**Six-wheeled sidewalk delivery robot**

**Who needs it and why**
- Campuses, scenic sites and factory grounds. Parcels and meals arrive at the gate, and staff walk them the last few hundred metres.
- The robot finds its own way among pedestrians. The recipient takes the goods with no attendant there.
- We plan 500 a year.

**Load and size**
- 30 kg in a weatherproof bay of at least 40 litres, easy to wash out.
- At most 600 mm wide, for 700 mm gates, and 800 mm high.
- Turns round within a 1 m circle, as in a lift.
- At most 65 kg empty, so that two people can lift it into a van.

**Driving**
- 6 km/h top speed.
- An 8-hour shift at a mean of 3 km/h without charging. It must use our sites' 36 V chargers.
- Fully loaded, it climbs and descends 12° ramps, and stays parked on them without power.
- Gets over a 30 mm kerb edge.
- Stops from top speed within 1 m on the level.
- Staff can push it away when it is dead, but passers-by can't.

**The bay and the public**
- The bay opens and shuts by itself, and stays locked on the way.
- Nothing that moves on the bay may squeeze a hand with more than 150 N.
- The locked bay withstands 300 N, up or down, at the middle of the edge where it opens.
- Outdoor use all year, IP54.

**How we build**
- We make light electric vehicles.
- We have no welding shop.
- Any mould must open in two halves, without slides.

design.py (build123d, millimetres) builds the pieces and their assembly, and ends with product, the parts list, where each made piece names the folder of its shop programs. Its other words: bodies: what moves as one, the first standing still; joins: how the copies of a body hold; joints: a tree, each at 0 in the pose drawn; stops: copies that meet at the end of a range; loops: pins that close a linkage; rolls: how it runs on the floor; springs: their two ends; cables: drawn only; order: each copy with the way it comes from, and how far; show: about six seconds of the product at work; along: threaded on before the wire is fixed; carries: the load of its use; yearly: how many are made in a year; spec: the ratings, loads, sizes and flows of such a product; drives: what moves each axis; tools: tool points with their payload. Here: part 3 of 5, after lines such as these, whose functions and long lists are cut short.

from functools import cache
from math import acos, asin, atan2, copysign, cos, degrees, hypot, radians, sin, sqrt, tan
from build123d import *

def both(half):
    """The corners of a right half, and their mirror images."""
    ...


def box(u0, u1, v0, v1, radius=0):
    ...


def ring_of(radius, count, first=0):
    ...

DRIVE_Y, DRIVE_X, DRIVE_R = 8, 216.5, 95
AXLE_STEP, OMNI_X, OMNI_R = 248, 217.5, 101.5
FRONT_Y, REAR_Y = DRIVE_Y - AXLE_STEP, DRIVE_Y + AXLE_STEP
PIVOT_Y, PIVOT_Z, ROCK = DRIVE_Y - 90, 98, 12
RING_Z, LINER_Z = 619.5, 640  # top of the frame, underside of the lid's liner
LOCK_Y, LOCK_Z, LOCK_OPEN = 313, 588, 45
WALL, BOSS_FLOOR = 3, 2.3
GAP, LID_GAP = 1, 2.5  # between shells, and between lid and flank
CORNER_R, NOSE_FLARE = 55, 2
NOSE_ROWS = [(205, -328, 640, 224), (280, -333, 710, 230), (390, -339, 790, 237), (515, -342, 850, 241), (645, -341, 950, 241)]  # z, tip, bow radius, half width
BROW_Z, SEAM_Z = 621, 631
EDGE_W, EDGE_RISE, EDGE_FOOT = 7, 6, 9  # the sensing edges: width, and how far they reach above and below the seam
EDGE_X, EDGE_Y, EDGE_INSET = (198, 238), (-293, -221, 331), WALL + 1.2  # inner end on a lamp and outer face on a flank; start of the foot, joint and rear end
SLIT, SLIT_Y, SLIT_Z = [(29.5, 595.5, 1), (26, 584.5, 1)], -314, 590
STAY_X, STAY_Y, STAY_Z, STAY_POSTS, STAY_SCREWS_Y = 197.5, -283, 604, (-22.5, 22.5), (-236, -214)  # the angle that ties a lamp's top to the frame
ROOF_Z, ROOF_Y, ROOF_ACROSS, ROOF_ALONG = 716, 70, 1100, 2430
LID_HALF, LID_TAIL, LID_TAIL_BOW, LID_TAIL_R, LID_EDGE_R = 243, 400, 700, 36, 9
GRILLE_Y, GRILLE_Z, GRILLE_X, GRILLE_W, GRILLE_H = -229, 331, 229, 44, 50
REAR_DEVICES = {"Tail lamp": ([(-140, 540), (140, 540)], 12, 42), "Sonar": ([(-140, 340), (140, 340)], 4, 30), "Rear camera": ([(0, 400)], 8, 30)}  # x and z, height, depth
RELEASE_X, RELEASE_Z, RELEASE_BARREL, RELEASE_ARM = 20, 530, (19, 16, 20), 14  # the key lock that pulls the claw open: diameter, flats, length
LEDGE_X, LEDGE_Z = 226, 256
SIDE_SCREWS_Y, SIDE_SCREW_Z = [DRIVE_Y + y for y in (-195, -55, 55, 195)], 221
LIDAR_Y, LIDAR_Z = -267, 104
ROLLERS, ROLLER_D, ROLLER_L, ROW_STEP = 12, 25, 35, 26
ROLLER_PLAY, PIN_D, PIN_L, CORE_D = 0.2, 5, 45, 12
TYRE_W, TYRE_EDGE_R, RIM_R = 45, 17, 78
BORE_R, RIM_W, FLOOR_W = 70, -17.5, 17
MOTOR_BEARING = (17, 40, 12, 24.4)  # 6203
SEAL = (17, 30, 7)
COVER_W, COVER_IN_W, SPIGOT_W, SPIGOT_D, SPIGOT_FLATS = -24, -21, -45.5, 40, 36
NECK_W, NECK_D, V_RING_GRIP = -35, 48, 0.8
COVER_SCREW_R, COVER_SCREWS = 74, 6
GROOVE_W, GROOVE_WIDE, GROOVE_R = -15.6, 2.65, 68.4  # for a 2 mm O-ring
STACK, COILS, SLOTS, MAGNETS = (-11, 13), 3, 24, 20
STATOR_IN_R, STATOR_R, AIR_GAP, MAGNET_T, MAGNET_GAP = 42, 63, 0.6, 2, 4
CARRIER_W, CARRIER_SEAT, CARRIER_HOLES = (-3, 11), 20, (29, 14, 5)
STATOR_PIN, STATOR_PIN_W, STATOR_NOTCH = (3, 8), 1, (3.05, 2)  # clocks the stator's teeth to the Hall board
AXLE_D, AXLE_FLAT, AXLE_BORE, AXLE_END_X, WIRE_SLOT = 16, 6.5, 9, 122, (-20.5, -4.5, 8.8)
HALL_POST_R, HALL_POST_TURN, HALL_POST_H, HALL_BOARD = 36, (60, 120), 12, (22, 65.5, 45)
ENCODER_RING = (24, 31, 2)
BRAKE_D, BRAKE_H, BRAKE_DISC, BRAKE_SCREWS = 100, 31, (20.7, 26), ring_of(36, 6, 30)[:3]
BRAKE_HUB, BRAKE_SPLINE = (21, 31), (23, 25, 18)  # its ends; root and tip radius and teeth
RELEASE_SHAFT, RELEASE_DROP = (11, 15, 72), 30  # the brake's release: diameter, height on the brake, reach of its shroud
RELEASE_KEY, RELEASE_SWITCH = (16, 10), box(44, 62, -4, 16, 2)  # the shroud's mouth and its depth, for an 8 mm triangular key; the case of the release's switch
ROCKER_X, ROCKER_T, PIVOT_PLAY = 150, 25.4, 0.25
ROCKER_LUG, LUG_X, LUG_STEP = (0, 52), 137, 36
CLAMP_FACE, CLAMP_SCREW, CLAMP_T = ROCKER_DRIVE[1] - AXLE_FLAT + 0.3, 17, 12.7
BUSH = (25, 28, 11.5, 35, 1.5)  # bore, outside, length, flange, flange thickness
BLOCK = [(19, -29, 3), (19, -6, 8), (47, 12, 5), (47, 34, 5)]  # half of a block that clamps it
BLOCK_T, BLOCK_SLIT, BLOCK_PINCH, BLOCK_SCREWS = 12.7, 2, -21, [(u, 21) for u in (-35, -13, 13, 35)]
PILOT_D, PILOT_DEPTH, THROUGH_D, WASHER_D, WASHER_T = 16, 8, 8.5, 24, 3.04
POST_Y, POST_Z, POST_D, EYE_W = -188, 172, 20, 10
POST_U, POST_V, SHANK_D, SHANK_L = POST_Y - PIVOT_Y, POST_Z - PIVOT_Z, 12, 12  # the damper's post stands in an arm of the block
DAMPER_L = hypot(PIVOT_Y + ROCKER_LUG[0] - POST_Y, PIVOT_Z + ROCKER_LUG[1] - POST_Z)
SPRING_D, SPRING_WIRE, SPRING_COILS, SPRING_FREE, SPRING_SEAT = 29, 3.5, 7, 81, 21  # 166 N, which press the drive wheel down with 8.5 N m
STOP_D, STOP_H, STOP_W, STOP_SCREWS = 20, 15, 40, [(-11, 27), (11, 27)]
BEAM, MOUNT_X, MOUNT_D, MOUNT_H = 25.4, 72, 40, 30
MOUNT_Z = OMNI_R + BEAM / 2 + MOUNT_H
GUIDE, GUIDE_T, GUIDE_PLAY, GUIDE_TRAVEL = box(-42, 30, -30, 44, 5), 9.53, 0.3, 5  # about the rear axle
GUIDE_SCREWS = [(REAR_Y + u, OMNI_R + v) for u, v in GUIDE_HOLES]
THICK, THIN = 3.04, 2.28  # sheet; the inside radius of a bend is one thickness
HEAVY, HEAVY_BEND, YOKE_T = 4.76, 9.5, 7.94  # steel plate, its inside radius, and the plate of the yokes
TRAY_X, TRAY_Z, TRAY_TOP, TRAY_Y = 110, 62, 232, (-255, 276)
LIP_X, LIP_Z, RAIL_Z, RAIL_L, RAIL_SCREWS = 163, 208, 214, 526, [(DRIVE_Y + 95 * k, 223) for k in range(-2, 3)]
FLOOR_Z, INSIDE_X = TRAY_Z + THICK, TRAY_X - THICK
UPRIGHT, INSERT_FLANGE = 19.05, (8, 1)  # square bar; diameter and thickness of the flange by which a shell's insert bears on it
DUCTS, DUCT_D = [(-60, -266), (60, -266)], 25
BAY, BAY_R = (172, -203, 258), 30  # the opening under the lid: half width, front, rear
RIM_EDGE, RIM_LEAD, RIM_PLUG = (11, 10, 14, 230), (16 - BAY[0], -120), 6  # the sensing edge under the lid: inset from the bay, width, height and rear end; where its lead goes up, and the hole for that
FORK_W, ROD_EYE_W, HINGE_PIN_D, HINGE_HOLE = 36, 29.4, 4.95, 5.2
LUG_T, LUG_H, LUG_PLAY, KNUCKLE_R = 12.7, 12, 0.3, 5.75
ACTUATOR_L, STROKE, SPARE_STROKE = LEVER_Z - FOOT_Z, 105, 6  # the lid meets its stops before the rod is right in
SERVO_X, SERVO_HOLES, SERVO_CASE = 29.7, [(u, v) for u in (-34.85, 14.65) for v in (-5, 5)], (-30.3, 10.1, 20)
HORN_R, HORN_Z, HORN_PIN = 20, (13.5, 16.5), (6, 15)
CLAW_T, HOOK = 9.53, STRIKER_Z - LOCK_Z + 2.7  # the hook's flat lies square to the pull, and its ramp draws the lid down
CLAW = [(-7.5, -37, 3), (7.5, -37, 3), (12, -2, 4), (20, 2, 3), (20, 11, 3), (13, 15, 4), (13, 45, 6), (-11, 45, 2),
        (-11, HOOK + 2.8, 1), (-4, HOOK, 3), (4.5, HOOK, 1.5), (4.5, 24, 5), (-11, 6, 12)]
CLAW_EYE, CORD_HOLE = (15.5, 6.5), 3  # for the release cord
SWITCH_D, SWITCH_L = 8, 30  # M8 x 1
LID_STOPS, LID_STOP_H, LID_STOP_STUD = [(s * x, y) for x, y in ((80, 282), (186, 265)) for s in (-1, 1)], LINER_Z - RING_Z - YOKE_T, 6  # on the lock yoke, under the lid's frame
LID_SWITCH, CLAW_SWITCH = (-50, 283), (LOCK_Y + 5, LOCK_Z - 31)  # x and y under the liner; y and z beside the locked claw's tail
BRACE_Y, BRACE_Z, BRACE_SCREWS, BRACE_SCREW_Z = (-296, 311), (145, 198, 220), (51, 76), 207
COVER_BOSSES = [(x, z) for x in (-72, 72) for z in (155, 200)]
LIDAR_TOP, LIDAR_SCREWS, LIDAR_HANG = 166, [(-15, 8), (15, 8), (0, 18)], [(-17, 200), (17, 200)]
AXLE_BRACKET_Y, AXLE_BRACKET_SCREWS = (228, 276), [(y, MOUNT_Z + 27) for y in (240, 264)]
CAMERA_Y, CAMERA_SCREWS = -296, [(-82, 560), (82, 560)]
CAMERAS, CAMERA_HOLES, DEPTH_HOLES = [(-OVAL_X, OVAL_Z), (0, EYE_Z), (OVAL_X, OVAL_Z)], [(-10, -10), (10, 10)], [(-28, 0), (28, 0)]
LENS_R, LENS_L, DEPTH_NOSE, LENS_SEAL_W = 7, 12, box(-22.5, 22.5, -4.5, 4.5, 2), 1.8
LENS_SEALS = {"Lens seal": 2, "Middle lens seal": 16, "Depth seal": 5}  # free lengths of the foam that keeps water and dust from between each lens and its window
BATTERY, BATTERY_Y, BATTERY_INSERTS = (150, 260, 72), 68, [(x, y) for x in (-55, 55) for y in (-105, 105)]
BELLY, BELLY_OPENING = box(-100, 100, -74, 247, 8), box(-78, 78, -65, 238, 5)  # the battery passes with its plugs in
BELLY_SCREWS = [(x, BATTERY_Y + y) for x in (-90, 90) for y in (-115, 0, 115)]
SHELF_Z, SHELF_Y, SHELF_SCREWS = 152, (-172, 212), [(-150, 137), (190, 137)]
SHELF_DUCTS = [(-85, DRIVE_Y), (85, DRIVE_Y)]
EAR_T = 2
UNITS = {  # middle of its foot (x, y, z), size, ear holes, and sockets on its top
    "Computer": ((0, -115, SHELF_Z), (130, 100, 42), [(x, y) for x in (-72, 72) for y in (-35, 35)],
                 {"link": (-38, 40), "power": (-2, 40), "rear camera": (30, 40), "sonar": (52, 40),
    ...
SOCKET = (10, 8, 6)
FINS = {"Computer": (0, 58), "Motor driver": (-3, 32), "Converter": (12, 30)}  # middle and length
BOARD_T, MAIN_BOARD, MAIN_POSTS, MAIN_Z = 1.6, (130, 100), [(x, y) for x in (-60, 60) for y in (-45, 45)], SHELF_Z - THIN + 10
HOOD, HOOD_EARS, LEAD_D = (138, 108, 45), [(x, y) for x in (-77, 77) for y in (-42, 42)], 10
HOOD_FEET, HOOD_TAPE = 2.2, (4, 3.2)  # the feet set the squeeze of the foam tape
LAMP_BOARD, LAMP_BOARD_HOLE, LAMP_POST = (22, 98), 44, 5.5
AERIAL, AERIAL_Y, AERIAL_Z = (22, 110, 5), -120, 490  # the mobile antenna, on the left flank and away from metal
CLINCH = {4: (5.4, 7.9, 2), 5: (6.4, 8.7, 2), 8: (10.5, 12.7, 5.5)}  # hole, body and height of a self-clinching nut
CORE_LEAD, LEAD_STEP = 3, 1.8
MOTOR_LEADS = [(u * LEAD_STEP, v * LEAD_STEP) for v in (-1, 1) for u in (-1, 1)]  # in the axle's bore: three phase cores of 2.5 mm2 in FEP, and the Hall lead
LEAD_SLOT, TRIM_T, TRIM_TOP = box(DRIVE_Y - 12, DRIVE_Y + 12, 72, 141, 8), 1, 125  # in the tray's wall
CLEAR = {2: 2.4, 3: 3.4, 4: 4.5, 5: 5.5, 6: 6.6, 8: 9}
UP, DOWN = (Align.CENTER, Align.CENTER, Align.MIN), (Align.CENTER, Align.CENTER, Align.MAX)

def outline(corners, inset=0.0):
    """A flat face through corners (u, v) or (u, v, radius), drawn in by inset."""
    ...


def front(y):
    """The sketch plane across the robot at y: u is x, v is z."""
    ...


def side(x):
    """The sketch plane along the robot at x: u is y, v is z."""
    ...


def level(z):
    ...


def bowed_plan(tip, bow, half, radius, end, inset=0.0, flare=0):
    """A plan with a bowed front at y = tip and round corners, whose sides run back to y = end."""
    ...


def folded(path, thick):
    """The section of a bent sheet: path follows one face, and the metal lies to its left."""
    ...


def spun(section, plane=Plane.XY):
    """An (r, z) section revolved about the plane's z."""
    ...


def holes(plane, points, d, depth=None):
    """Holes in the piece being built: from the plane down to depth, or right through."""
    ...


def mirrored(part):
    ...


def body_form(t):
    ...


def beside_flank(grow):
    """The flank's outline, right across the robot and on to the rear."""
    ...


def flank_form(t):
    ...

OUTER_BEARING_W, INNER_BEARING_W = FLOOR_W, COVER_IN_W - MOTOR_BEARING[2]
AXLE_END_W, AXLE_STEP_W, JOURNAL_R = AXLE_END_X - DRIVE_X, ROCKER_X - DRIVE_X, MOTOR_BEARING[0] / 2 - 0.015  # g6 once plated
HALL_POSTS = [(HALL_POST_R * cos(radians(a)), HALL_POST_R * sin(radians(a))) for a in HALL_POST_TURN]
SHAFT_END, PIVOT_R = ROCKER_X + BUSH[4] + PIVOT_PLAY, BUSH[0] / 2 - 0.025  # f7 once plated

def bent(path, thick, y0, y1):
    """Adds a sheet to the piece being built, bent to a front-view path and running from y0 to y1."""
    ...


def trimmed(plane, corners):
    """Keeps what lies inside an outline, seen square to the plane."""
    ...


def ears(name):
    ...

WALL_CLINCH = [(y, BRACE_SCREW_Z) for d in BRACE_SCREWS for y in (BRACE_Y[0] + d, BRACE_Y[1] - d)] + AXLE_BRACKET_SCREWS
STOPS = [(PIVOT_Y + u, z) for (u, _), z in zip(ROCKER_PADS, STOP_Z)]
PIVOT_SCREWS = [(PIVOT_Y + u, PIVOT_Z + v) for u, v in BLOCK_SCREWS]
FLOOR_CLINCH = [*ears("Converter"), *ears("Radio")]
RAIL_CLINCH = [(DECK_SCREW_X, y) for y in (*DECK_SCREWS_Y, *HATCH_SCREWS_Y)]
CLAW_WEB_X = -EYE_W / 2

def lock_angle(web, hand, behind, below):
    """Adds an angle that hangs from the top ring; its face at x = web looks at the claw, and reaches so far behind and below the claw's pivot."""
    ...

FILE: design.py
@cache
def make_claw_bracket():
    with BuildPart() as bracket:
        lock_angle(CLAW_WEB_X, -1, 16, 42)
        holes(side(0), [(LOCK_Y, LOCK_Z)], 6.2)
        holes(side(0), [CLAW_SWITCH], CLINCH[SWITCH_D][0])
    return bracket.part


@cache
def make_servo_bracket():
    low, high, wide = SERVO_CASE
    with BuildPart() as bracket:
        lock_angle(SERVO_X, 1, 16, 41)
        extrude(side(SERVO_X) * outline(box(LOCK_Y - wide / 2, LOCK_Y + wide / 2, LOCK_Z + low, LOCK_Z + high), -0.25), THICK, mode=Mode.SUBTRACT)
        holes(side(0), [(LOCK_Y + v, LOCK_Z + u) for u, v in SERVO_HOLES], 3)  # M3
    return bracket.part


CLAW_HOLES = [((0, 0), 8.1), ((0, -HORN_R), HORN_PIN[0] + 0.3), (CLAW_EYE, CORD_HOLE)]  # on the shoulder screw, on the horn's pin, for the cord


@cache
def make_claw():
    with BuildPart() as claw:
        extrude(outline(CLAW), CLAW_T)
        for at, d in CLAW_HOLES:
            holes(level(0), [at], d)
    return claw.part


@cache
def make_brace():
    """Ties the tray's walls together and carries a chassis cover; its web's outer face is y = 0."""
    foot, leg, top = BRACE_Z
    reach = BRACE_SCREWS[1] + 10
    with BuildPart() as brace:
        extrude(level(foot) * folded([(-INSIDE_X, reach), (-INSIDE_X, 0), (INSIDE_X, 0), (INSIDE_X, reach)], THIN), top - foot)
        trimmed(front(0), both([(120, top + 1), (120, leg), (INSIDE_X - 8, leg), (82, foot + 1, 5)]))
        holes(front(0), COVER_BOSSES, CLEAR[4], THIN)
        holes(front(0), LIDAR_HANG, CLINCH[4][0], THIN)
        holes(side(0), [(y, BRACE_SCREW_Z) for y in BRACE_SCREWS], CLEAR[5])
    return brace.part


@cache
def make_lidar_bracket():
    web = BRACE_Y[0] + THIN
    with BuildPart() as bracket:
        extrude(side(-26) * folded([(web, LIDAR_HANG[0][1] + 10), (web, LIDAR_TOP), (LIDAR_Y + 25, LIDAR_TOP)], THIN), 52)
        holes(front(0), LIDAR_HANG, CLEAR[4])
        holes(level(0), [(u, LIDAR_Y + v) for u, v in LIDAR_SCREWS], CLEAR[3])
        holes(level(0), [(0, LIDAR_Y - 6)], 14)  # its socket
    return bracket.part


@cache
def make_lamp_stay():
    """Lies under the top ring, and leads a push on the lamp into it."""
    top, half, end = RING_Z - THIN, STAY_POSTS[1] + 5.5, STAY_SCREWS_Y[1] + 9
    with BuildPart() as stay:
        extrude(side(-half) * folded([(end + 1, top), (STAY_Y, top), (STAY_Y, STAY_Z - 7)], THIN), 2 * half)
        trimmed(level(0), both([(half + 5, STAY_Y - 1), (half + 5, STAY_Y + 20), (10, end, 4)]))
        holes(front(0), [(u, STAY_Z) for u in STAY_POSTS], CLEAR[3])
        holes(level(0), [(0, y) for y in STAY_SCREWS_Y], CLINCH[4][0])
    return stay.part


@cache
def make_axle_bracket():
    top = AXLE_BRACKET_SCREWS[0][1] + 9
    with BuildPart() as bracket:
        bent([(-INSIDE_X, top), (-INSIDE_X, MOUNT_Z), (INSIDE_X, MOUNT_Z), (INSIDE_X, top)], HEAVY, *AXLE_BRACKET_Y)
        holes(level(0), [(-MOUNT_X, REAR_Y), (MOUNT_X, REAR_Y)], CLEAR[8])
        holes(side(0), AXLE_BRACKET_SCREWS, CLEAR[5])
    return bracket.part


STOP_X = ROCKER_X - ROCKER_T / 2 - TRAY_X

@cache
def make_stop_bracket():
    with BuildPart() as bracket:
        bent([(0, STOP_SCREWS[0][1] + 9), (0, 0), (STOP_X + 11, 0)], HEAVY, -STOP_W / 2, STOP_W / 2)
        holes(side(0), STOP_SCREWS, CLINCH[5][0])
        holes(level(0), [(STOP_X, 0)], CLEAR[6])
    return bracket.part


SHELF_UNITS = ("Computer", "Motor driver", "Contactor", "Precharge resistor", "Fuse holder", "Fuse block")
SHELF_CLINCH = [*(p for name in SHELF_UNITS for p in ears(name)), *HOOD_EARS]


@cache
def make_shelf():
    with BuildPart() as shelf:
        bent([(INSIDE_X, SHELF_Z - 25), (INSIDE_X, SHELF_Z), (-INSIDE_X, SHELF_Z), (-INSIDE_X, SHELF_Z - 25)], THIN, *SHELF_Y)
        holes(side(0), SHELF_SCREWS, CLINCH[5][0])
        holes(level(0), SHELF_CLINCH, CLINCH[4][0])
        holes(level(0), MAIN_POSTS, 4.2)  # clinch standoffs
        holes(level(0), SHELF_DUCTS, DUCT_D)
    return shelf.part


@cache
def make_belly_plate():
    """Carries the battery, which comes out with it from below."""
    with BuildPart() as plate:
        extrude(outline(BELLY), THICK)
        holes(level(0), [*BELLY_SCREWS, *((x, BATTERY_Y + y) for x, y in BATTERY_INSERTS)], CLEAR[5])
    return plate.part


@cache
def make_camera_plate():
    with BuildPart() as plate:
        extrude(outline(both([(30, 540, 6), (92, 550, 6), (92, 578, 6), (40, 602, 6)])), THIN)
        holes(level(0), CAMERAS, 15)
        holes(level(0), [*((x + u, z + v) for x, z in CAMERAS for u, v in CAMERA_HOLES), *((u, SLIT_Z + v) for u, v in DEPTH_HOLES)], CLEAR[2])
        holes(level(0), CAMERA_SCREWS, CLEAR[4])
        extrude(outline(box(-23, 23, SLIT_Z - 5, SLIT_Z + 5, 2)), THIN, mode=Mode.SUBTRACT)
    return plate.part


def bare_board(size, points, d):
    with BuildPart() as board:
        with BuildSketch():
            RectangleRounded(*size, 2)
        extrude(amount=BOARD_T)
        holes(level(0), points, d)
    return board.part


@cache
def make_main_board():
    return bare_board(MAIN_BOARD, MAIN_POSTS, 3.2)


@cache
def make_lamp_board():
    return bare_board(LAMP_BOARD, [(0, -LAMP_BOARD_HOLE), (0, LAMP_BOARD_HOLE)], 2.7)


# ================================================================ bought parts
HEADS = {"ISO4762": {2: (3.8, 2, 1.5), 3: (5.5, 3, 2.5), 4: (7, 4, 3), 5: (8.5, 5, 4), 6: (10, 6, 5), 8: (13, 8, 6)},  # head, height, key
         "ISO7380": {3: (5.7, 1.65, 2), 4: (7.6, 2.2, 2.5), 5: (9.5, 2.75, 3)}, "TAPPING": {2.2: (4.2, 1.8, 1.3), 2.9: (5.5, 2.4, 1.8)}}
PITCHES = {2: 0.4, 3: 0.5, 4: 0.7, 5: 0.8, 6: 1, 8: 1.25}
STUDS = {3: 6, 4: 10}  # threaded lengths of the standoffs


def key_socket(z, flats, depth):
    extrude(level(z) * Face(Wire.make_polygon([(*p, 0) for p in ring_of(flats / sqrt(3), 6)])), depth, dir=(0, 0, -1), mode=Mode.SUBTRACT)


@cache
def make_screw(kind, d, length):
    head, high, key = HEADS[kind][d]
    crest = {"ISO4762": [(head / 2, 0.9 * high), (0.45 * head, high)], "ISO7380": [(head / 2, 0.15 * high), (0.42 * head, 0.6 * high), (0.27 * head, high)],
             "TAPPING": [(head / 2, 0.58 * high), (0.33 * head, high)]}[kind]
    tip = [(0.1 * d, -length), (d / 2, 0.8 * d - length)] if kind == "TAPPING" else [(0.38 * d, -length), (d / 2, 0.12 * d - length)]
    with BuildPart() as screw:
        add(spun([(0, -length), *tip, (d / 2, 0), (head / 2, 0), *crest, (0, high)]))
        key_socket(high, key, 0.55 * high)
    return screw.part


def hexagon(flats, z0, z1):
    extrude(level(z0) * Face(Wire.make_polygon([(*p, 0) for p in ring_of(flats / sqrt(3), 6)])), z1 - z0, dir=(0, 0, 1))


@cache
def make_lock_nut(d):
    flats, high, whole = {4: (7, 3.2, 5), 6: (10, 5.2, 7)}[d]
    with BuildPart() as nut:
        hexagon(flats, 0, high)
        add(spun([(0, high), (0.47 * flats, high), (0.4 * flats, whole), (0, whole)]))
        holes(level(0), [(0, 0)], d)
    return nut.part


@cache
def make_thin_nut():
    with BuildPart() as nut:
        hexagon(13, 0, 4)
        holes(level(0), [(0, 0)], SWITCH_D)
    return nut.part


def round_part(section):
    with BuildPart() as part:
        add(spun(section))
    return part.part


@cache
def make_clinch_nut(d):
    shank, body, high = CLINCH[d]
    return round_part([(d / 2, -0.9), (shank / 2, -0.9), (shank / 2, 0), (body / 2, 0), (body / 2, high), (d / 2, high)])


@cache
def make_insert(d):
    return round_part(box(d / 2, d / 2 + 0.5, -8, 0))


@cache
def make_flanged_insert():
    d, thick = INSERT_FLANGE
    return round_part([(2, -8), (2.5, -8), (2.5, 0), (d / 2, 0), (d / 2, thick), (2, thick)])


@cache
def make_clinch_standoff():
    return round_part(box(1.5, 2.1, 0, 10))


@cache
def make_standoff(d, flats, high):
    with BuildPart() as post:
        hexagon(flats, 0, high)
        Cylinder(d / 2, STUDS[d], align=DOWN)
        holes(level(high), [(0, 0)], d, STUDS[d])
    return post.part


@cache
def make_pin(d, long):
    return round_part([(0, 0), (d / 2 - 0.5, 0), (d / 2, 0.5), (d / 2, long - 0.5), (d / 2 - 0.5, long), (0, long)])


CLIP_GROOVE, CLIP_PLAY, HINGE_W = (0.7, 3.2), 0.4, 2 * LUG_T + LUG_PLAY  # width and diameter for DIN 6799 3.2


def headed_pin(grip):
    (wide, d), start = CLIP_GROOVE, grip + CLIP_PLAY
    with BuildPart() as pin:
        add(spun([(0, start + 2.4), (HINGE_PIN_D / 2 - 0.5, start + 2.4), (HINGE_PIN_D / 2, start + 1.9), (HINGE_PIN_D / 2, 0), (4, 0), (4, -1.5), (0, -1.5)]))
        add(spun(box(d / 2, 4, start, start + wide)), mode=Mode.SUBTRACT)
    return pin.part


@cache
def make_hinge_pin():
    return headed_pin(HINGE_W)


@cache
def make_clevis_pin():
    return headed_pin(FORK_W)


@cache
def make_e_clip():
    with BuildPart() as clip:
        add(spun(box(CLIP_GROOVE[1] / 2, 3.5, 0, 0.6)))
        extrude(outline([(0, -1.35), (0, 1.35), (4, 1.6), (4, -1.6)]), 0.6, dir=(0, 0, 1), mode=Mode.SUBTRACT)
    return clip.part


@cache
def make_inner_ring(size):
    bore, _, wide, ring = size
    return round_part(box(bore / 2, ring / 2, 0, wide))


@cache
def make_outer_ring(size):
    _, outside, wide, ring = size
    return round_part([(ring / 2 + 0.05, 0.3), (outside * 0.41, 0.3), (outside * 0.41, 0), (outside / 2, 0), (outside / 2, wide), (outside * 0.41, wide),
                       (outside * 0.41, wide - 0.3), (ring / 2 + 0.05, wide - 0.3)])


@cache
def make_bush():
    bore, outside, long, flange, thick = BUSH
    return round_part([(bore / 2, thick), (flange / 2, thick), (flange / 2, 0), (outside / 2, 0), (outside / 2, thick - long + 0.8), (outside / 2 - 0.4, thick - long), (bore / 2, thick - long)])


@cache
def make_shaft_seal():
    r, outer, wide = SEAL[0] / 2, SEAL[1] / 2, SEAL[2]
    return round_part([(r + 1.5, 0), (outer - 0.5, 0), (outer, 0.7), (outer, wide), (outer - 1.7, wide), (outer - 1.7, 2), (r + 2.2, 2), (r + 2.5, 6.5), (r + 1.5, 6.5), (r, 5), (r + 1.4, 2)])


@cache
def make_o_ring():
    with BuildPart() as ring:
        Torus(GROOVE_R + 1, 1)
    return ring.part


@cache
def make_grommet(hole=DUCT_D, flange=3, bore=DUCT_D - 6):
    r = hole / 2
    return round_part([(bore / 2, 2, 0.4), (r + flange, 2, 0.8), (r + flange, 0), (r, 0), (r, -THIN), (r + 0.8, -THIN), (r - 0.8, -THIN - 4), (bore / 2, -THIN - 4)])


@cache
def make_small_grommet():
    return make_grommet(LEAD_D, 2, 3)


@cache
def make_edge_trim():
    """Lines a slot of the tray, where the motor's leads move."""
    with BuildPart() as trim:
        extrude(level(-TRIM_T) * outline(LEAD_SLOT, -3), THICK + 2 * TRIM_T)
        extrude(outline(LEAD_SLOT, -4), THICK, mode=Mode.SUBTRACT)
        extrude(outline(LEAD_SLOT), THICK)
        extrude(outline(LEAD_SLOT, TRIM_T), 2 * THICK, both=True, mode=Mode.SUBTRACT)
        trimmed(level(0), box(DRIVE_Y - 20, DRIVE_Y + 20, TRAY_Z, TRIM_TOP))
    return trim.part


@cache
def make_cable_bush():
    first, last, wide = WIRE_SLOT
    with BuildPart() as bush:
        with BuildSketch(front(AXLE_BORE / 2)), Locations((0, (first + last) / 2)):
            SlotOverall(last - first + 0.3, wide + 0.3, rotation=90)
            SlotOverall(last - first - 1.4, wide - 1.4, rotation=90, mode=Mode.SUBTRACT)
        extrude(amount=(AXLE_BORE - CARRIER_SEAT) / 2)
    return bush.part


@cache
def make_potting():
    """Seals the axle's bore round the leads."""
    with BuildPart() as plug:
        Cylinder(AXLE_BORE / 2 - 0.02, 15, align=UP)
        holes(level(0), MOTOR_LEADS, CORE_LEAD)
    return plug.part


@cache
def make_shoulder_screw():
    with BuildPart() as screw:
        add(spun([(0, -11), (2.4, -11), (3, -10.4), (3, 0), (4, 0), (4, EYE_W), (6.5, EYE_W), (6.5, EYE_W + 5), (6, EYE_W + 5.5), (0, EYE_W + 5.5)]))
        key_socket(EYE_W + 5.5, 4, 3.3)
    return screw.part


@cache
def make_stop_stud(long=18):
    return round_part([(0, -1.5), (STOP_D / 2 - 1, -1.5), (STOP_D / 2 - 1, 0), (3, 0), (3, long - 0.6), (2.4, long), (0, long)])


@cache
def make_stop_rubber(high=STOP_H):
    return round_part([(0, -high), (0.42 * STOP_D, -high, 1.2), (STOP_D / 2, 0), (STOP_D / 2 - 1, 0), (STOP_D / 2 - 1, -1.5), (0, -1.5)])


@cache
def make_lid_stop_stud():
    return make_stop_stud(LID_STOP_STUD)


@cache
def make_lid_stop():
    return make_stop_rubber(LID_STOP_H)


@cache
def make_mount_plate():
    return round_part([(4, 0), (MOUNT_D / 2, 0), (MOUNT_D / 2, 2), (7, 2), (7, 10), (0, 10), (0, 8), (4, 8)])


@cache
def make_mount_rubber():
    return round_part([(7, 2), (MOUNT_D / 2, 2), (MOUNT_D / 2, MOUNT_H - 2), (7, MOUNT_H - 2), (7, MOUNT_H - 10), (0, MOUNT_H - 10), (0, 10), (7, 10)])


def eye(z, d, wide, bore):
    """Adds an eye across the axis, with its pin along y."""
    with Locations((0, 0, z)):
        Cylinder(d / 2, wide, rotation=(90, 0, 0))
    holes(front(0), [(0, z)], bore)


@cache
def make_damper_body():
    with BuildPart() as body:
        add(spun([(0, 3), (4.5, 3), (4.5, 11), (10, 13), (10, 68), (3.03, 68), (3.03, 30), (0, 30)]))
        eye(0, 14, EYE_W - 0.2, 8.05)
    return body.part


@cache
def make_damper_rod():
    seat = DAMPER_L - SPRING_SEAT
    with BuildPart() as rod:
        add(spun([(0, 45), (3, 45), (3, seat - 3), (10.5, seat - 3), (10.5, seat), (15, seat), (15, seat + 3), (4.5, seat + 5), (4.5, DAMPER_L - 3), (0, DAMPER_L - 3)]))
        eye(DAMPER_L, 14, EYE_W - 0.2, 8.05)
    return rod.part


@cache
def make_preload_collar():
    return round_part(box(10, 15, SPRING_SEAT - 5, SPRING_SEAT))


@cache
def make_stator_core():
    with BuildPart() as core:
        with BuildSketch(level(STACK[0])):
            Circle(STATOR_R)
            Circle(STATOR_IN_R, mode=Mode.SUBTRACT)
            with PolarLocations(0, SLOTS, 180 / SLOTS):
                add(outline([(47, -2.6), (60.5, -4.4), (60.5, -1), (64, -1), (64, 1), (60.5, 1), (60.5, 4.4), (47, 2.6)]), mode=Mode.SUBTRACT)
            with Locations((0, STATOR_IN_R)):
                Rectangle(STATOR_NOTCH[0], 2 * STATOR_NOTCH[1], mode=Mode.SUBTRACT)
        extrude(amount=STACK[1] - STACK[0])
    return core.part


@cache
def make_stator_winding():
    with BuildPart() as winding:
        with BuildPart(mode=Mode.PRIVATE) as coil:
            extrude(side(47.5) * outline(box(-5.9, 5.9, STACK[0] - COILS, STACK[1] + COILS, 4)), 12, dir=(1, 0, 0))
            extrude(side(47.5) * outline(box(-3.6, 3.6, *STACK)), 12, dir=(1, 0, 0), mode=Mode.SUBTRACT)
        with PolarLocations(0, SLOTS):
            add(coil.part)
        add(spun(box(STATOR_IN_R + 1, 48.5, STACK[0] - COILS + 0.5, STACK[0] - 0.5)))  # the links between the coils
    return winding.part


@cache
def make_magnet_ring():
    """The magnets and the steel ring that closes their flux, drawn as one"""
    face = STATOR_R + AIR_GAP
    with BuildPart() as ring:
        with BuildSketch(level(STACK[0] - 1)):
            Circle(BORE_R - 0.03)
            Circle(face, mode=Mode.SUBTRACT)
            with PolarLocations(face, MAGNETS):
                Rectangle(2 * MAGNET_T, MAGNET_GAP, mode=Mode.SUBTRACT)
        extrude(amount=STACK[1] - STACK[0] + 2)
    return ring.part


@cache
def make_encoder_ring():
    return round_part(box(*ENCODER_RING[:2], COVER_IN_W, COVER_IN_W + ENCODER_RING[2]))


RELEASE_AXIS = Plane((0, 0, RELEASE_SHAFT[1]), (0, 0, 1), (-cos(radians(RELEASE_DROP)), -sin(radians(RELEASE_DROP)), 0))


@cache
def make_brake_body():
    """A closed case: its bore seals on the axle, and a V-ring runs on its face. A shroud keeps fingers and pliers from the release, and a switch opens as that is turned."""
    low, high, bore, r = BRAKE_DISC[0] - 0.2, BRAKE_DISC[1] + 0.2, JOURNAL_R + 0.05, BRAKE_D / 2
    (d, _, reach), (mouth, deep) = RELEASE_SHAFT, RELEASE_KEY
    with BuildPart() as body:
        add(spun([(bore, 0), (r, 0, 1), (r, BRAKE_H, 2), (BRAKE_SPLINE[1] + 1, BRAKE_H), (BRAKE_SPLINE[1] + 1, high), (r - 3, high), (r - 3, low), (bore, low)]))
        add(spun(box(0, mouth / 2 + 2, r - 2, reach), RELEASE_AXIS))
        extrude(outline(RELEASE_SWITCH), low - 2)
        holes(RELEASE_AXIS.offset(reach), [(0, 0)], d + 0.1, reach - r + 2)
        holes(RELEASE_AXIS.offset(reach), [(0, 0)], mouth, deep)
        holes(level(12), BRAKE_SCREWS, 5, 12)
    return body.part


@cache
def make_brake_release():
    """A quarter turn with the service key, put in under the skirt, cams the brake off so that the robot can be pushed."""
    (d, _, reach), deep = RELEASE_SHAFT, RELEASE_KEY[1]
    with BuildPart() as shaft:
        add(spun(box(0, d / 2, BRAKE_D / 2 - 1.9, reach - deep), RELEASE_AXIS))
        with BuildSketch(RELEASE_AXIS.offset(reach - deep)):
            RegularPolygon(d / 2 - 0.2, 3)
        extrude(amount=deep - 2)
    return shaft.part


def brake_spline(play=0.0):
    root, tip, teeth = BRAKE_SPLINE
    with BuildSketch() as spline:
        Circle(root + play)
        with PolarLocations(root, teeth):
            Rectangle(2 * (tip - root + play), 4 + 2 * play)
    return spline.face()


@cache
def make_brake_hub():
    with BuildPart() as hub:
        with BuildSketch(level(BRAKE_HUB[0])):
            add(brake_spline())
            with BuildSketch(mode=Mode.SUBTRACT):
                Circle(SPIGOT_D / 2 + 0.02)
                Rectangle(2 * SPIGOT_D, SPIGOT_FLATS + 0.04, mode=Mode.INTERSECT)
        extrude(amount=BRAKE_HUB[1] - BRAKE_HUB[0])
    return hub.part


@cache
def make_brake_disc():
    with BuildPart() as disc:
        with BuildSketch(level(BRAKE_DISC[0])):
            Circle(40)
            add(brake_spline(0.04), mode=Mode.SUBTRACT)
        extrude(amount=BRAKE_DISC[1] - BRAKE_DISC[0])
    return disc.part


@cache
def make_brake_seal():
    r = NECK_D / 2
    return round_part([(r - V_RING_GRIP, 7), (r - V_RING_GRIP, 2.5), (r + 4.4, 0), (r + 5, 0), (r + 5, 0.5), (r + 1.5, 3), (r + 5, 3), (r + 4, 7)])


@cache
def make_actuator_body():
    with BuildPart() as body:
        add(spun([(0, 4), (6, 4), (6, 13), (16, 15), (16, 125), (12, 131), (12, ACTUATOR_L - 30), (6.05, ACTUATOR_L - 30), (6.05, 150 - SPARE_STROKE), (0, 150 - SPARE_STROKE)]))
        eye(0, 13, ROD_EYE_W, HINGE_HOLE)  # with a spacer on each side, drawn as one
    return body.part


@cache
def make_actuator_rod():
    with BuildPart() as rod:
        add(spun(box(0, 6, 150, ACTUATOR_L - 4)))
        eye(ACTUATOR_L, 13, ROD_EYE_W, HINGE_HOLE)  # with a spacer on each side, drawn as one
    return rod.part


SPLINE_D = 5.9  # 25 teeth


@cache
def make_servo_case():
    rear, nose, wide = SERVO_CASE
    with BuildPart() as case:
        extrude(level(-26.7) * outline(box(rear, nose, -wide / 2, wide / 2, 1)), 36.7)
        extrude(outline(box(rear - 7.05, nose + 7.05, -9, 9, 1)), 2.5)
        add(spun(box(0, 6.5, 10, 11.6)))
        holes(level(2.5), SERVO_HOLES, 4.4, 2.5)
        holes(level(11.6), [(0, 0)], SPLINE_D + 0.1, 6)
    return case.part


@cache
def make_servo_output():
    return round_part([(0, 5.7), (SPLINE_D / 2, 5.7), (SPLINE_D / 2, 15.2), (1.5, 15.2), (1.5, 8.5), (0, 8.5)])


@cache
def make_servo_horn():
    low, high = HORN_Z
    with BuildPart() as horn:
        with BuildSketch(level(low)), Locations((-HORN_R / 2, 0)):
            SlotCenterToCenter(HORN_R, 8)
        extrude(amount=high - low)
        add(spun(box(0, 5, 11.8, high)))
        add(spun([(0, 11), (SPLINE_D / 2, 11), (SPLINE_D / 2, 15.2), (1.6, 15.2), (1.6, high), (0, high)]), mode=Mode.SUBTRACT)
        holes(level(0), [(-HORN_R, 0)], 3.2)
    return horn.part


@cache
def make_horn_pin():
    return round_part(box(1.5, HORN_PIN[0] / 2, 0, HORN_PIN[1]))


@cache
def make_camera():
    with BuildPart() as camera:
        extrude(level(-12) * outline(box(-13, 13, -13, 13, 2)), 12)
        add(spun([(0, 0), (LENS_R, 0), (LENS_R, LENS_L), (5, LENS_L), (4.5, LENS_L - 1), (0, LENS_L - 0.5)]))
        holes(level(0), CAMERA_HOLES, 2, 6)
    return camera.part


@cache
def make_depth_sensor():
    with BuildPart() as sensor:
        extrude(level(-11) * outline(box(-32, 32, -7, 7, 2)), 11)
        extrude(outline(DEPTH_NOSE), LENS_L)
        holes(level(0), DEPTH_HOLES, 2, 6)
    return sensor.part


@cache
def make_lens_seal(name):
    return round_part(box(LENS_R - LENS_SEAL_W, LENS_R + 2, 0, LENS_SEALS[name]))


@cache
def make_depth_seal():
    with BuildPart() as seal:
        with BuildSketch():
            add(outline(DEPTH_NOSE, -1.5))
            add(outline(DEPTH_NOSE, 1), mode=Mode.SUBTRACT)
        extrude(amount=LENS_SEALS["Depth seal"])
    return seal.part


@cache
def make_lidar():
    high = LIDAR_TOP - LIDAR_Z
    with BuildPart() as lidar:
        add(spun([(0, 0), (17.5, 0, 2), (17.5, 17), (24, 17), (24, 33), (0, 33)]))
        extrude(level(32) * outline(box(-25, 25, -25, 25, 5)), high - 32)
        with Locations((0, -6, high)):
            Cylinder(5, 6, align=UP)
        holes(level(high), LIDAR_SCREWS, 3, 8)
    return lidar.part


@cache
def make_antenna():
    return round_part([(0, 0), (13, 0), (13, 12, 3), (0, 12)])


@cache
def make_mobile_antenna():
    with BuildPart() as antenna:
        with BuildSketch():
            RectangleRounded(*AERIAL[:2], 4)
        extrude(amount=-AERIAL[2])
    return antenna.part


@cache
def make_speaker():
    with BuildPart() as speaker:
        with BuildSketch():
            Ellipse(GRILLE_W / 2 + 2, GRILLE_H / 2 + 2)
            Circle(17.4, mode=Mode.SUBTRACT)
        extrude(amount=-1.5)
        add(spun([(17.4, -0.8), (20, -0.8), (20, -1.5), (16.3, -3.7), (8.5, -3.7), (8.5, -5.5), (0, -5.5), (0, -1.5), (6, -2.6)]))
    return speaker.part


@cache
def make_left_corner_edge():
    """Sticks on the lamp's top and inside the nose's corner. Its bulb stands above the seam, just inside the lid's skirt."""
    (_, tip, bow, _), (start, joint, _), seat = NOSE_ROWS[-1], EDGE_Y, SEAM_Z + 0.3
    with BuildPart() as edge:
        with BuildSketch(level(seat - EDGE_FOOT)):
            add(bowed_plan(tip, bow, LID_HALF, CORNER_R, 0, EDGE_INSET))
            add(bowed_plan(tip, bow, LID_HALF, CORNER_R, 0, EDGE_INSET + EDGE_W), mode=Mode.SUBTRACT)
            add(outline(box(EDGE_X[0], LID_HALF, tip, joint - GAP)), mode=Mode.INTERSECT)
        extrude(amount=EDGE_FOOT + EDGE_RISE)
        with BuildPart(mode=Mode.SUBTRACT):
            extrude(level(seat) * outline(box(0, 260, tip, 0)), -2 * EDGE_FOOT)
            add(body_form(WALL) & Solid.make_box(260, 100, 100, Plane((0, start, seat - 50))), mode=Mode.SUBTRACT)
    return edge.part


@cache
def make_right_corner_edge():
    return mirrored(make_left_corner_edge())


@cache
def make_left_sensing_edge():
    """Sits on the flank's upper edge from end to end, and shows as the dark line in the seam."""
    x, (_, joint, end) = EDGE_X[1] - EDGE_W, EDGE_Y
    with BuildPart() as edge:
        with BuildPart():
            add(beside_flank(0))
            add(flank_form(WALL), mode=Mode.INTERSECT)
        with BuildPart():
            add(beside_flank(0).moved(Pos(0, 0, EDGE_RISE)))
            add(beside_flank(0), mode=Mode.SUBTRACT)
            extrude(side(x) * outline(box(joint - 5, end + 5, 590, ROOF_Z)), EDGE_W, mode=Mode.INTERSECT)
        extrude(side(x) * outline(box(joint, end, 600, ROOF_Z)), 2 * EDGE_W, mode=Mode.INTERSECT)
        add(beside_flank(-EDGE_FOOT), mode=Mode.SUBTRACT)
    return edge.part


@cache
def make_right_sensing_edge():
    return mirrored(make_left_sensing_edge())


@cache
def make_rim_edge():
    """Hangs from the lid's liner just inside the bay's front and side rims. Its lead leaves upward, in a plug that fills a hole of the liner."""
    inset, wide, high, end = RIM_EDGE
    rim = box(-BAY[0], BAY[0], BAY[1], BAY[2] + 100, CORNER_R + inset)
    with BuildPart() as edge:
        extrude(outline(rim, inset), -high)
        extrude(outline(rim, inset + wide), -high, mode=Mode.SUBTRACT)
        trimmed(level(0), box(-BAY[0], BAY[0], BAY[1], end))
        with Locations(RIM_LEAD):
            Cylinder(RIM_PLUG / 2, THIN + 2, align=UP)
    return edge.part


BATTERY_POSTS = {"minus": (18, 14), "plus": (38, 20), "charge": (58, 26)}  # x and height, on its rear end


@cache
def make_battery():
    with BuildPart() as battery:
        Box(*BATTERY, align=UP)
        fillet(battery.edges(), 8)
        holes(level(9), BATTERY_INSERTS, 5, 9)
        with Locations(*((x, BATTERY[1] / 2 + 3, z) for x, z in BATTERY_POSTS.values())):
            Box(14, 6, 12)
    return battery.part


@cache
def make_unit(name):
    """A cased unit with screw ears and keyed sockets on its top; the warm ones have fins."""
    _, (wide, long, high), points, sockets = UNITS[name]
    with BuildPart() as unit:
        extrude(outline(box(-wide / 2, wide / 2, -long / 2, long / 2, 3)), high)
        for x, y in points:
            extrude(outline(box(x - 8, x + 6, y - 7, y + 7, 2) if x > 0 else box(x - 6, x + 8, y - 7, y + 7, 2)), EAR_T)
        holes(level(EAR_T), points, CLEAR[4], EAR_T)
        if name in FINS:
            middle, length = FINS[name]
            with Locations((0, middle, high)), GridLocations(8, 1, wide // 8 - 1, 1):
                Box(4, length, 8, align=DOWN, mode=Mode.SUBTRACT)
        with Locations(*((*p, high) for p in sockets.values())):
            Box(*SOCKET, align=UP)
    return unit.part


@cache
def make_stop_button():
    return round_part([(0, -13), (11, -13), (11, 0), (14.75, 0), (14.75, 11), (10, 11), (10, 20), (20, 20), (20, 39, 9), (0, 39)])


@cache
def make_stop_contacts():
    with BuildPart() as block:
        add(spun(box(0, 14.5, -16, -WALL)))
        extrude(level(-47) * outline(box(-10, 10, -19, 19, 1)), 31)
        holes(level(0), [(0, 0)], 22, 14)
    return block.part


def keyway(z):
    with Locations((0, 0, z)):
        Box(2.3, 7.8, 12, align=DOWN, mode=Mode.SUBTRACT)


@cache
def make_isolator_knob():
    with BuildPart() as knob:
        add(spun([(0, -13), (11, -13), (11, 0), (22, 0), (21, 8), (9, 8), (8, 14), (0, 14)]))
        keyway(14)
    return knob.part


@cache
def make_isolator_body():
    with BuildPart() as body:
        extrude(level(-38) * outline(box(-22, 22, -22, 22, 6)), 38 - WALL)
        holes(level(0), [(0, 0)], 22, 14)
    return body.part


@cache
def make_charging_socket():
    return round_part([(0, -20), (8, -20), (8, 0), (11, 0), (11, 9, 2), (0, 9)])


@cache
def make_panel_nut(d, flats):
    with BuildPart() as nut:
        hexagon(flats, -WALL - 3, -WALL)
        holes(level(0), [(0, 0)], d)
    return nut.part


@cache
def make_rear_device(name):
    _, high, deep = REAR_DEVICES[name]
    return round_part([(0, -deep), (11, -deep), (11, 0), (14.5, 0), (14.5, 2), (12, 2), (12, high, 0.4 * high), (0, high)])


@cache
def make_release_lock():
    """Barrel and plug, drawn locked and as one"""
    d, flats, long = RELEASE_BARREL
    with BuildPart() as barrel:
        Cylinder(d / 2, long, align=DOWN)
        Box(2 * d, flats, 2 * long, mode=Mode.INTERSECT)
        add(spun([(0, 0), (11.5, 0), (11.5, 1.5), (10.5, 2.5), (0, 2.5)]))
        keyway(2.5)
        holes(level(7 - long), [(0, 0)], 5, 7)
    return barrel.part


@cache
def make_release_cam():
    root = -RELEASE_BARREL[2]
    with BuildPart() as cam:
        extrude(level(root - 2) * outline([(-7, -7, 6), (RELEASE_ARM + 4, -4, 3), (RELEASE_ARM + 4, 4, 3), (-7, 7, 6)]), 2)
        holes(level(0), [(RELEASE_ARM, 0)], CORD_HOLE)
        hexagon(8, root - 5.5, root - 2)
        add(spun(box(0, 2.5, root, root + 5)))
    return cam.part


@cache
def make_proximity_switch():
    return round_part(box(0, SWITCH_D / 2, -SWITCH_L, 0))


# ================================================================ where the pieces sit, and the order in which they go in
# Each function places its pieces and gives the steps that fit them. s is 1 on the robot's left and -1 on its right.
PLACES, BODIES, JOINS = {}, {"frame": []}, []
HANDS, SIDES = {1: "left", -1: "right"}, (1, -1)
ABOVE, BELOW, AHEAD, BEHIND = (0, 0, 1), (0, 0, -1), (0, -1, 0), (0, 1, 0)
HOME = Location()


def put(name, place=HOME, body="frame", on=None, join="press"):
    """Places one more copy of a piece, joined to the copy 'on' if there is one, and gives its name."""
    PLACES.setdefault(name, []).append(place)
    copy = f"{name}-{len(PLACES[name])}"
    BODIES.setdefault(body, []).append(copy)
    JOINS.extend([[copy, on, join]] if on else [])
    return copy


def facing(point, way, x_dir=None):
    return Plane(origin=point, x_dir=x_dir, z_dir=way).location


def outward(s, x, y, z):
    """A place on one side, with z pointing outward and y up."""
    return facing((s * x, y, z), (s, 0, 0), (0, s, 0))


def on_wall(s, x, thick, y=0, z=0):
    """The place of a flat piece that lies the same way round on both sides, from x outward."""
    return outward(1, s * (x + thick / 2) - thick / 2, y, z)


def seen(frame, way):
    """A direction of a frame, in the robot's axes."""
    return [round(c, 6) for c in (frame * Pos(way)).position - frame.position]


def fit(copies, way=None, travel=40, frame=HOME):
    return {"put": [copies] if isinstance(copies, str) else copies, **({"from": seen(frame, way), "travel": travel} if way else {})}


def aside(name, steps, way, travel, frame=HOME):
    """A group that is built on the bench and then fitted."""
    return [{"group": name, "steps": steps}, fit("@" + name, way, travel, frame)]


def row(name, points, way, frame=HOME, body="frame", on=None, travel=10):
    """Nuts, inserts or the like, one at each point with its z along way."""
    return fit([put(name, frame * facing(point, way), body, on) for point in points], way, travel, frame)


def screws(name, points, way, frame=HOME, body="frame"):
    """Machine screws have a locking patch and a corrosion-proof coat; M4 is tightened to 1.5 N m, M5 to 5, M6 to 8 and M8 to 15."""
    return row(name, points, way, frame, body, travel=float(name.rpartition("x")[2]) + 2)


def by_way_of(step, *moves):
    """The same step, when its pieces come round a corner."""
    return {"put": step["put"], "path": [list(move) for move in moves]}


def with_lid_open(step):
    return {**step, "aside": {copy: [0, 0, 500] for copy in BODIES["lid"]}}


def at_z(z, points):
    return [(x, y, z) for x, y in points]


def at_y(y, points):
    return [(x, y, z) for x, z in points]


def at_x(x, points):
    return [(x, y, z) for y, z in points]


def bearing(size, name, place, shaft, housing, seat):
    """Both rings of a bearing: the inner goes with the shaft's body, the outer is pressed in its seat."""
    return [put(f"Bearing {name} inner ring", place, shaft), put(f"Bearing {name} outer ring", place, housing, seat)]


def unit(name):
    (_, _, z), *_ = UNITS[name]
    return [fit(put(name, Pos(UNITS[name][0])), ABOVE, 200), screws("Button screw M4x8", at_z(z + EAR_T, ears(name)), ABOVE)]


def tray_with_nuts():
    tray = put("Tray")
    steps = [fit(tray), row("Clinch nut M4", at_z(TRAY_Z, FLOOR_CLINCH), BELOW, on=tray), row("Clinch nut M5", at_z(FLOOR_Z, BELLY_SCREWS), ABOVE, on=tray)]
    for s in SIDES:
        steps += [row("Clinch nut M5", at_x(s * TRAY_X, WALL_CLINCH), (s, 0, 0), on=tray), row("Clinch nut M5", at_x(s * INSIDE_X, GUIDE_SCREWS), (-s, 0, 0), on=tray),
                  fit(put("Edge trim", on_wall(s, INSIDE_X, THICK), on=tray, join="glue"), (s, 0, 0), 10)]
    return steps


def pivot_shaft():
    """The shaft and the damper posts' screws line the two blocks up before the other screws go in."""
    shaft = put("Pivot shaft", outward(1, 0, PIVOT_Y, PIVOT_Z))
    steps = [fit(shaft, (1, 0, 0), 270)]
    for s in SIDES:
        frame = on_wall(s, TRAY_X, BLOCK_T, PIVOT_Y, PIVOT_Z)
        steps += [fit(put("Shaft block", frame, on=shaft, join="clamp"), (s, 0, 0), 45), row("Damper post", [(s * (TRAY_X + BLOCK_T), POST_Y, POST_Z)], (s, 0, 0), travel=SHANK_L + 2),
                  screws("Cap screw M6x16", [(s * INSIDE_X, POST_Y, POST_Z)], (-s, 0, 0)), screws("Cap screw M8x16", at_x(s * INSIDE_X, PIVOT_SCREWS), (-s, 0, 0)),
                  screws("Cap screw M6x35", [(-BLOCK[0][0], BLOCK_PINCH, BLOCK_T / 2)], (-1, 0, 0), frame)]
    return steps


def side_rail(s):
    frame = Pos(0, DRIVE_Y, 0) * Rot(0, 0, 90 - 90 * s) * Pos(0, -DRIVE_Y, 0)
    rail = put("Side rail", frame)
    steps = [fit(rail), row("Clinch nut M5", at_x(TRAY_X + THICK, RAIL_SCREWS), (1, 0, 0), frame, on=rail),
             row("Clinch nut M5", at_z(LEDGE_Z - THICK, RAIL_CLINCH), BELOW, frame, on=rail),
             row("Clinch nut M4", [(LIP_X - THICK, y, SIDE_SCREW_Z) for y in SIDE_SCREWS_Y], (-1, 0, 0), frame, on=rail)]
    return [*aside(f"{HANDS[s]} side rail", steps, ABOVE, 50), screws("Button screw M5x10", at_x(INSIDE_X, RAIL_SCREWS), (-1, 0, 0), frame)]


def rubber_stop(s, y, z):
    frame = Pos(s * TRAY_X, y, z) * Rot(0, 0, 90 - 90 * s)
    bracket = put("Stop bracket", frame)
    steps = [fit(bracket), row("Clinch nut M5", at_x(HEAVY, STOP_SCREWS), (1, 0, 0), frame, on=bracket),
             fit([put(name, frame * Pos(STOP_X, 0, 0)) for name in ("Stop stud", "Stop rubber")], BELOW, 20), row("Lock nut M6", [(STOP_X, 0, HEAVY)], ABOVE, frame, travel=18)]
    return [*aside(bracket + " with rubber", steps, BELOW, 150), screws("Button screw M5x12", at_x(-THICK, STOP_SCREWS), (-1, 0, 0), frame)]

def rear_axle():
    seats, beam_top = [(s * MOUNT_X, REAR_Y) for s in SIDES], OMNI_R + BEAM / 2
    steps = [fit(put("Rear beam", Pos(0, REAR_Y, OMNI_R)))]
    for x, y in seats:
        foot = Pos(x, y, beam_top)
        steps += [fit([put("Mount plate", foot), put("Mount rubber", foot), put("Mount plate", facing((x, y, MOUNT_Z), BELOW))], ABOVE, 10)]
    steps += [row("Axle washer", at_z(beam_top - BEAM, seats), BELOW), screws("Cap screw M8x35", at_z(beam_top - BEAM - WASHER_T, seats), BELOW),
              fit(put("Axle bracket"), ABOVE, 10), screws("Cap screw M8x12", at_z(MOUNT_Z + HEAVY, seats), ABOVE)]
    steps = aside("rear axle", steps, BEHIND, 60)
    for s in SIDES:
        steps += [screws("Button screw M5x12", at_x(s * (INSIDE_X - HEAVY), AXLE_BRACKET_SCREWS), (-s, 0, 0)),
                  fit(put("Axle guide", on_wall(s, TRAY_X, GUIDE_T, REAR_Y, OMNI_R)), (s, 0, 0), 45), screws("Button screw M5x16", at_x(s * (TRAY_X + GUIDE_T), GUIDE_SCREWS), (s, 0, 0))]
    return steps


def brake_frame(s):
    return outward(s, ROCKER_X, DRIVE_Y, DRIVE_R)


def hub_motor(s):
    """Wheel, stator and brake; z is the motor's w. The cover goes on the stator first, and slides down rods in the shell's screw holes,
    so that the stator stays centred while the magnets draw it in."""
    frame, fixed, wheel = outward(s, DRIVE_X, DRIVE_Y, DRIVE_R), f"{HANDS[s]} rocker", f"{HANDS[s]} drive wheel"
    axle, shell, cover = put("Motor axle", frame, fixed), put("Motor shell", frame, wheel), put("Motor cover", frame, wheel)
    carrier, board, brake = put("Stator carrier", frame, fixed, axle), CARRIER_W[0] - HALL_POST_H, brake_frame(s)
    lid = [fit(cover), fit(bearing(MOTOR_BEARING, "6203", frame * Pos(0, 0, INNER_BEARING_W), fixed, wheel, cover), ABOVE, 25, frame),
           fit(put("Shaft seal", frame * Pos(0, 0, SPIGOT_W), wheel, cover), BELOW, 10, frame), fit(put("Encoder ring", frame, wheel, cover, "glue"), ABOVE, 12, frame),
           fit(put("O-ring", frame * Pos(0, 0, GROOVE_W + GROOVE_WIDE / 2), wheel), ABOVE, 8, frame)]
    stator = [fit(axle), fit(carrier, BELOW, 110, frame), fit(put("Cable bush", frame, fixed, axle), BEHIND, 12, frame),
              row("Stator pin", [(0, STATOR_IN_R + STATOR_NOTCH[1] - 0.2 - STATOR_PIN[1], STATOR_PIN_W)], BEHIND, frame, fixed, carrier),
              fit([put("Stator core", frame, fixed, carrier), put("Stator winding", frame, fixed)], BELOW, 115, frame),
              row("Hall post", at_z(CARRIER_W[0], HALL_POSTS), BELOW, frame, fixed), fit(put("Hall board", frame * Pos(0, 0, board) * Rot(0, 180, 0), fixed), BELOW, 85, frame),
              screws("Button screw M3x6", at_z(board - BOARD_T, HALL_POSTS), BELOW, frame, fixed),
              {"put": [put("Potting", frame * Pos(0, 0, AXLE_END_W + 2), fixed, axle, "glue")], "in_place": "poured"}, *aside(f"{HANDS[s]} motor cover", lid, BELOW, 90, frame)]
    return [fit(shell), fit(put("Tyre", frame, wheel, shell, "glue"), ABOVE, 60, frame), fit(put("Magnet ring", frame, wheel, shell, "glue"), BELOW, 35, frame),
            fit(bearing(MOTOR_BEARING, "6203", frame * Pos(0, 0, OUTER_BEARING_W), fixed, wheel, shell), BELOW, 55, frame), *aside(f"{HANDS[s]} stator", stator, BELOW, 55, frame),
            screws("Button screw M4x12", at_z(-TYRE_W / 2, ring_of(COVER_SCREW_R, COVER_SCREWS)), BELOW, frame, wheel),
            fit(put("Brake seal", brake * Pos(0, 0, BRAKE_H), wheel, cover), BELOW, 70, frame), fit(put("Brake hub", brake, wheel), BELOW, 65, frame),
            fit([put("Brake body", brake, fixed), put("Brake disc", brake, wheel), put("Brake release", brake, f"{HANDS[s]} brake release")], BELOW, 65, frame)]


DAMPER_X = LUG_X + EYE_W / 2
DAMPER_ENDS = (POST_Y, POST_Z), (PIVOT_Y + ROCKER_LUG[0], PIVOT_Z + ROCKER_LUG[1])
DAMPER_WAY = Vector(0, *DAMPER_ENDS[1]) - Vector(0, *DAMPER_ENDS[0])


def damper_frame(s):
    return facing((s * DAMPER_X, POST_Y, POST_Z), DAMPER_WAY, DAMPER_WAY.cross(Vector(1, 0, 0)))


def suspension(s):
    hand, out, body = HANDS[s], (s, 0, 0), f"{HANDS[s]} rocker"
    pivot, damper = outward(s, ROCKER_X, PIVOT_Y, PIVOT_Z), damper_frame(s)
    rocker, clamp = put(f"{hand.title()} rocker", pivot, body), (s * (ROCKER_X - ROCKER_T / 2), DRIVE_Y, DRIVE_R - AXLE_FLAT - CLAMP_T)
    bushed = [fit(rocker), row("Bush", [(0, 0, 0)], ABOVE, pivot, body, rocker, 14), row("Bush", [(0, 0, -ROCKER_T)], BELOW, pivot, body, rocker, 14)]
    coil_over = [fit([put("Damper body", damper, f"{hand} damper"), put("Damper rod", damper, f"{hand} damper rod")]),
                 fit(put("Spring", damper * Pos(0, 0, SPRING_SEAT), f"{hand} damper"), BELOW, 100, damper), fit(put("Preload collar", damper, f"{hand} damper"), BELOW, 30, damper)]
    return [*(step for y, z in STOPS for step in rubber_stop(s, y, z)),
            *aside(body + " with bushes", bushed, out, 40),
            row("Shaft washer", [(s * SHAFT_END, PIVOT_Y, PIVOT_Z)], out), screws("Cap screw M8x16", [(s * (SHAFT_END + HEAVY), PIVOT_Y, PIVOT_Z)], out),
            *aside(f"{hand} coil-over", coil_over, out, 40),
            *(row("Shoulder screw", [(s * LUG_X, *end)], out, body=carrier, travel=24) for end, carrier in zip(DAMPER_ENDS, ("frame", body))),
            *aside(f"{hand} hub motor", hub_motor(s), BELOW, 80), fit(put("Axle clamp", Pos(clamp) * Rot(0, 0, 90), body), BELOW, 10),
            screws("Cap screw M8x25", [(0, k * CLAMP_SCREW, 0) for k in (-1, 1)], BELOW, Pos(clamp), body),
            by_way_of(screws("Cap screw M5x35", [(s * (ROCKER_X - ROCKER_T), DRIVE_Y + u, DRIVE_R + v) for u, v in BRAKE_SCREWS], (-s, 0, 0), body=body), (-s * 90, 0, 0), (0, 0, 160))]


def battery():
    under = TRAY_Z - THICK
    steps = [fit(put("Belly plate", Pos(0, 0, under))), fit(put("Battery", Pos(0, BATTERY_Y, TRAY_Z)), ABOVE, 10),
             screws("Button screw M5x10", [(x, BATTERY_Y + y, under) for x, y in BATTERY_INSERTS], BELOW)]
    return [*aside("battery", steps, BELOW, 80), screws("Button screw M5x10", at_z(under, BELLY_SCREWS), BELOW)]


HOOD_Z = SHELF_Z + HOOD_FEET


def electrics():
    shelf = put("Shelf")
    loaded = [fit(shelf), row("Clinch nut M4", at_z(SHELF_Z - THIN, SHELF_CLINCH), BELOW, on=shelf),
              *(row("Clinch nut M5", at_x(s * (INSIDE_X - THIN), SHELF_SCREWS), (-s, 0, 0), on=shelf) for s in SIDES),
              row("Clinch standoff", at_z(SHELF_Z - THIN, MAIN_POSTS), ABOVE, on=shelf), row("Grommet", at_z(SHELF_Z, SHELF_DUCTS), ABOVE),
              fit(put("Hood gasket", Pos(0, 0, SHELF_Z), on=shelf, join="glue"), ABOVE, 12),
              fit(put("Main board", Pos(0, 0, MAIN_Z)), ABOVE, 10), screws("Button screw M3x6", at_z(MAIN_Z + BOARD_T, MAIN_POSTS), ABOVE),
              fit(put("Board hood", Pos(0, 0, HOOD_Z)), ABOVE, 40), row("Hood post", at_z(HOOD_Z + EAR_T, HOOD_EARS), ABOVE, travel=12),
              *(step for name in SHELF_UNITS for step in unit(name))]
    return [*aside("electronics shelf", loaded, AHEAD, 480), *(screws("Button screw M5x10", at_x(s * TRAY_X, SHELF_SCREWS), (s, 0, 0)) for s in SIDES)]


def chassis_end(name, frame, extra):
    """A chassis cover on its brace; in the frame, y points into the tray."""
    cover, brace = put(name), put("Brace", frame)
    steps = [fit(cover), row("Insert M4", at_y(0, COVER_BOSSES), BEHIND, frame, on=cover), fit(brace, BEHIND, 30, frame),
             screws("Button screw M4x10", at_y(THIN, COVER_BOSSES), BEHIND, frame), *extra(brace)]
    return [*aside(name.lower(), steps, AHEAD, 100, frame),
            *(screws("Button screw M5x10", [(s * (INSIDE_X - THIN), y, BRACE_SCREW_Z) for y in BRACE_SCREWS], (-s, 0, 0), frame) for s in SIDES)]


def lidar(brace):
    steps = [fit(put("Lidar", Pos(0, LIDAR_Y, LIDAR_Z))), fit(put("Lidar bracket"), ABOVE, 10), screws("Button screw M3x8", [(u, LIDAR_Y + v, LIDAR_TOP + THIN) for u, v in LIDAR_SCREWS], ABOVE)]
    return [row("Clinch nut M4", at_y(BRACE_Y[0], LIDAR_HANG), AHEAD, on=brace, travel=4), *aside("lidar", steps, ABOVE, 125),
            screws("Button screw M4x8", at_y(BRACE_Y[0] + 2 * THIN, LIDAR_HANG), BEHIND)]


def chassis_side(s):
    return [fit(put(f"{HANDS[s].title()} chassis side"), ABOVE, 180), screws("Button screw M4x10", [(s * (LIP_X + WALL), y, SIDE_SCREW_Z) for y in SIDE_SCREWS_Y], (s, 0, 0))]


OMNIS = {f"{HANDS[s]} {end} omni wheel": (s, y, f"{HANDS[s]} rocker" if end == "front" else "frame") for s in SIDES for end, y in (("front", FRONT_Y), ("rear", REAR_Y))}
ROLLER_JOINTS, TREADS = [], {wheel: [] for wheel in OMNIS}


def roller(place, wheel, row_frame):
    body = f"roller {len(ROLLER_JOINTS) + 1}"
    core = put("Roller core", place, body)
    TREADS[wheel].append(put("Roller tread", place, body, core, "overmould"))
    ROLLER_JOINTS.append({"name": body, "type": "hinge", "on": wheel, "moves": body, "at": list(place.position), "axis": seen(place, ABOVE)})
    steps = [fit(core), fit(TREADS[wheel][-1], ABOVE, ROLLER_L, place),  # the tread comes out of the mould on its core
             fit(put("Roller pin", place * Pos(0, 0, -PIN_L / 2), wheel), ABOVE, PIN_L, place)]
    return aside(body, steps, ABOVE, 20, row_frame)
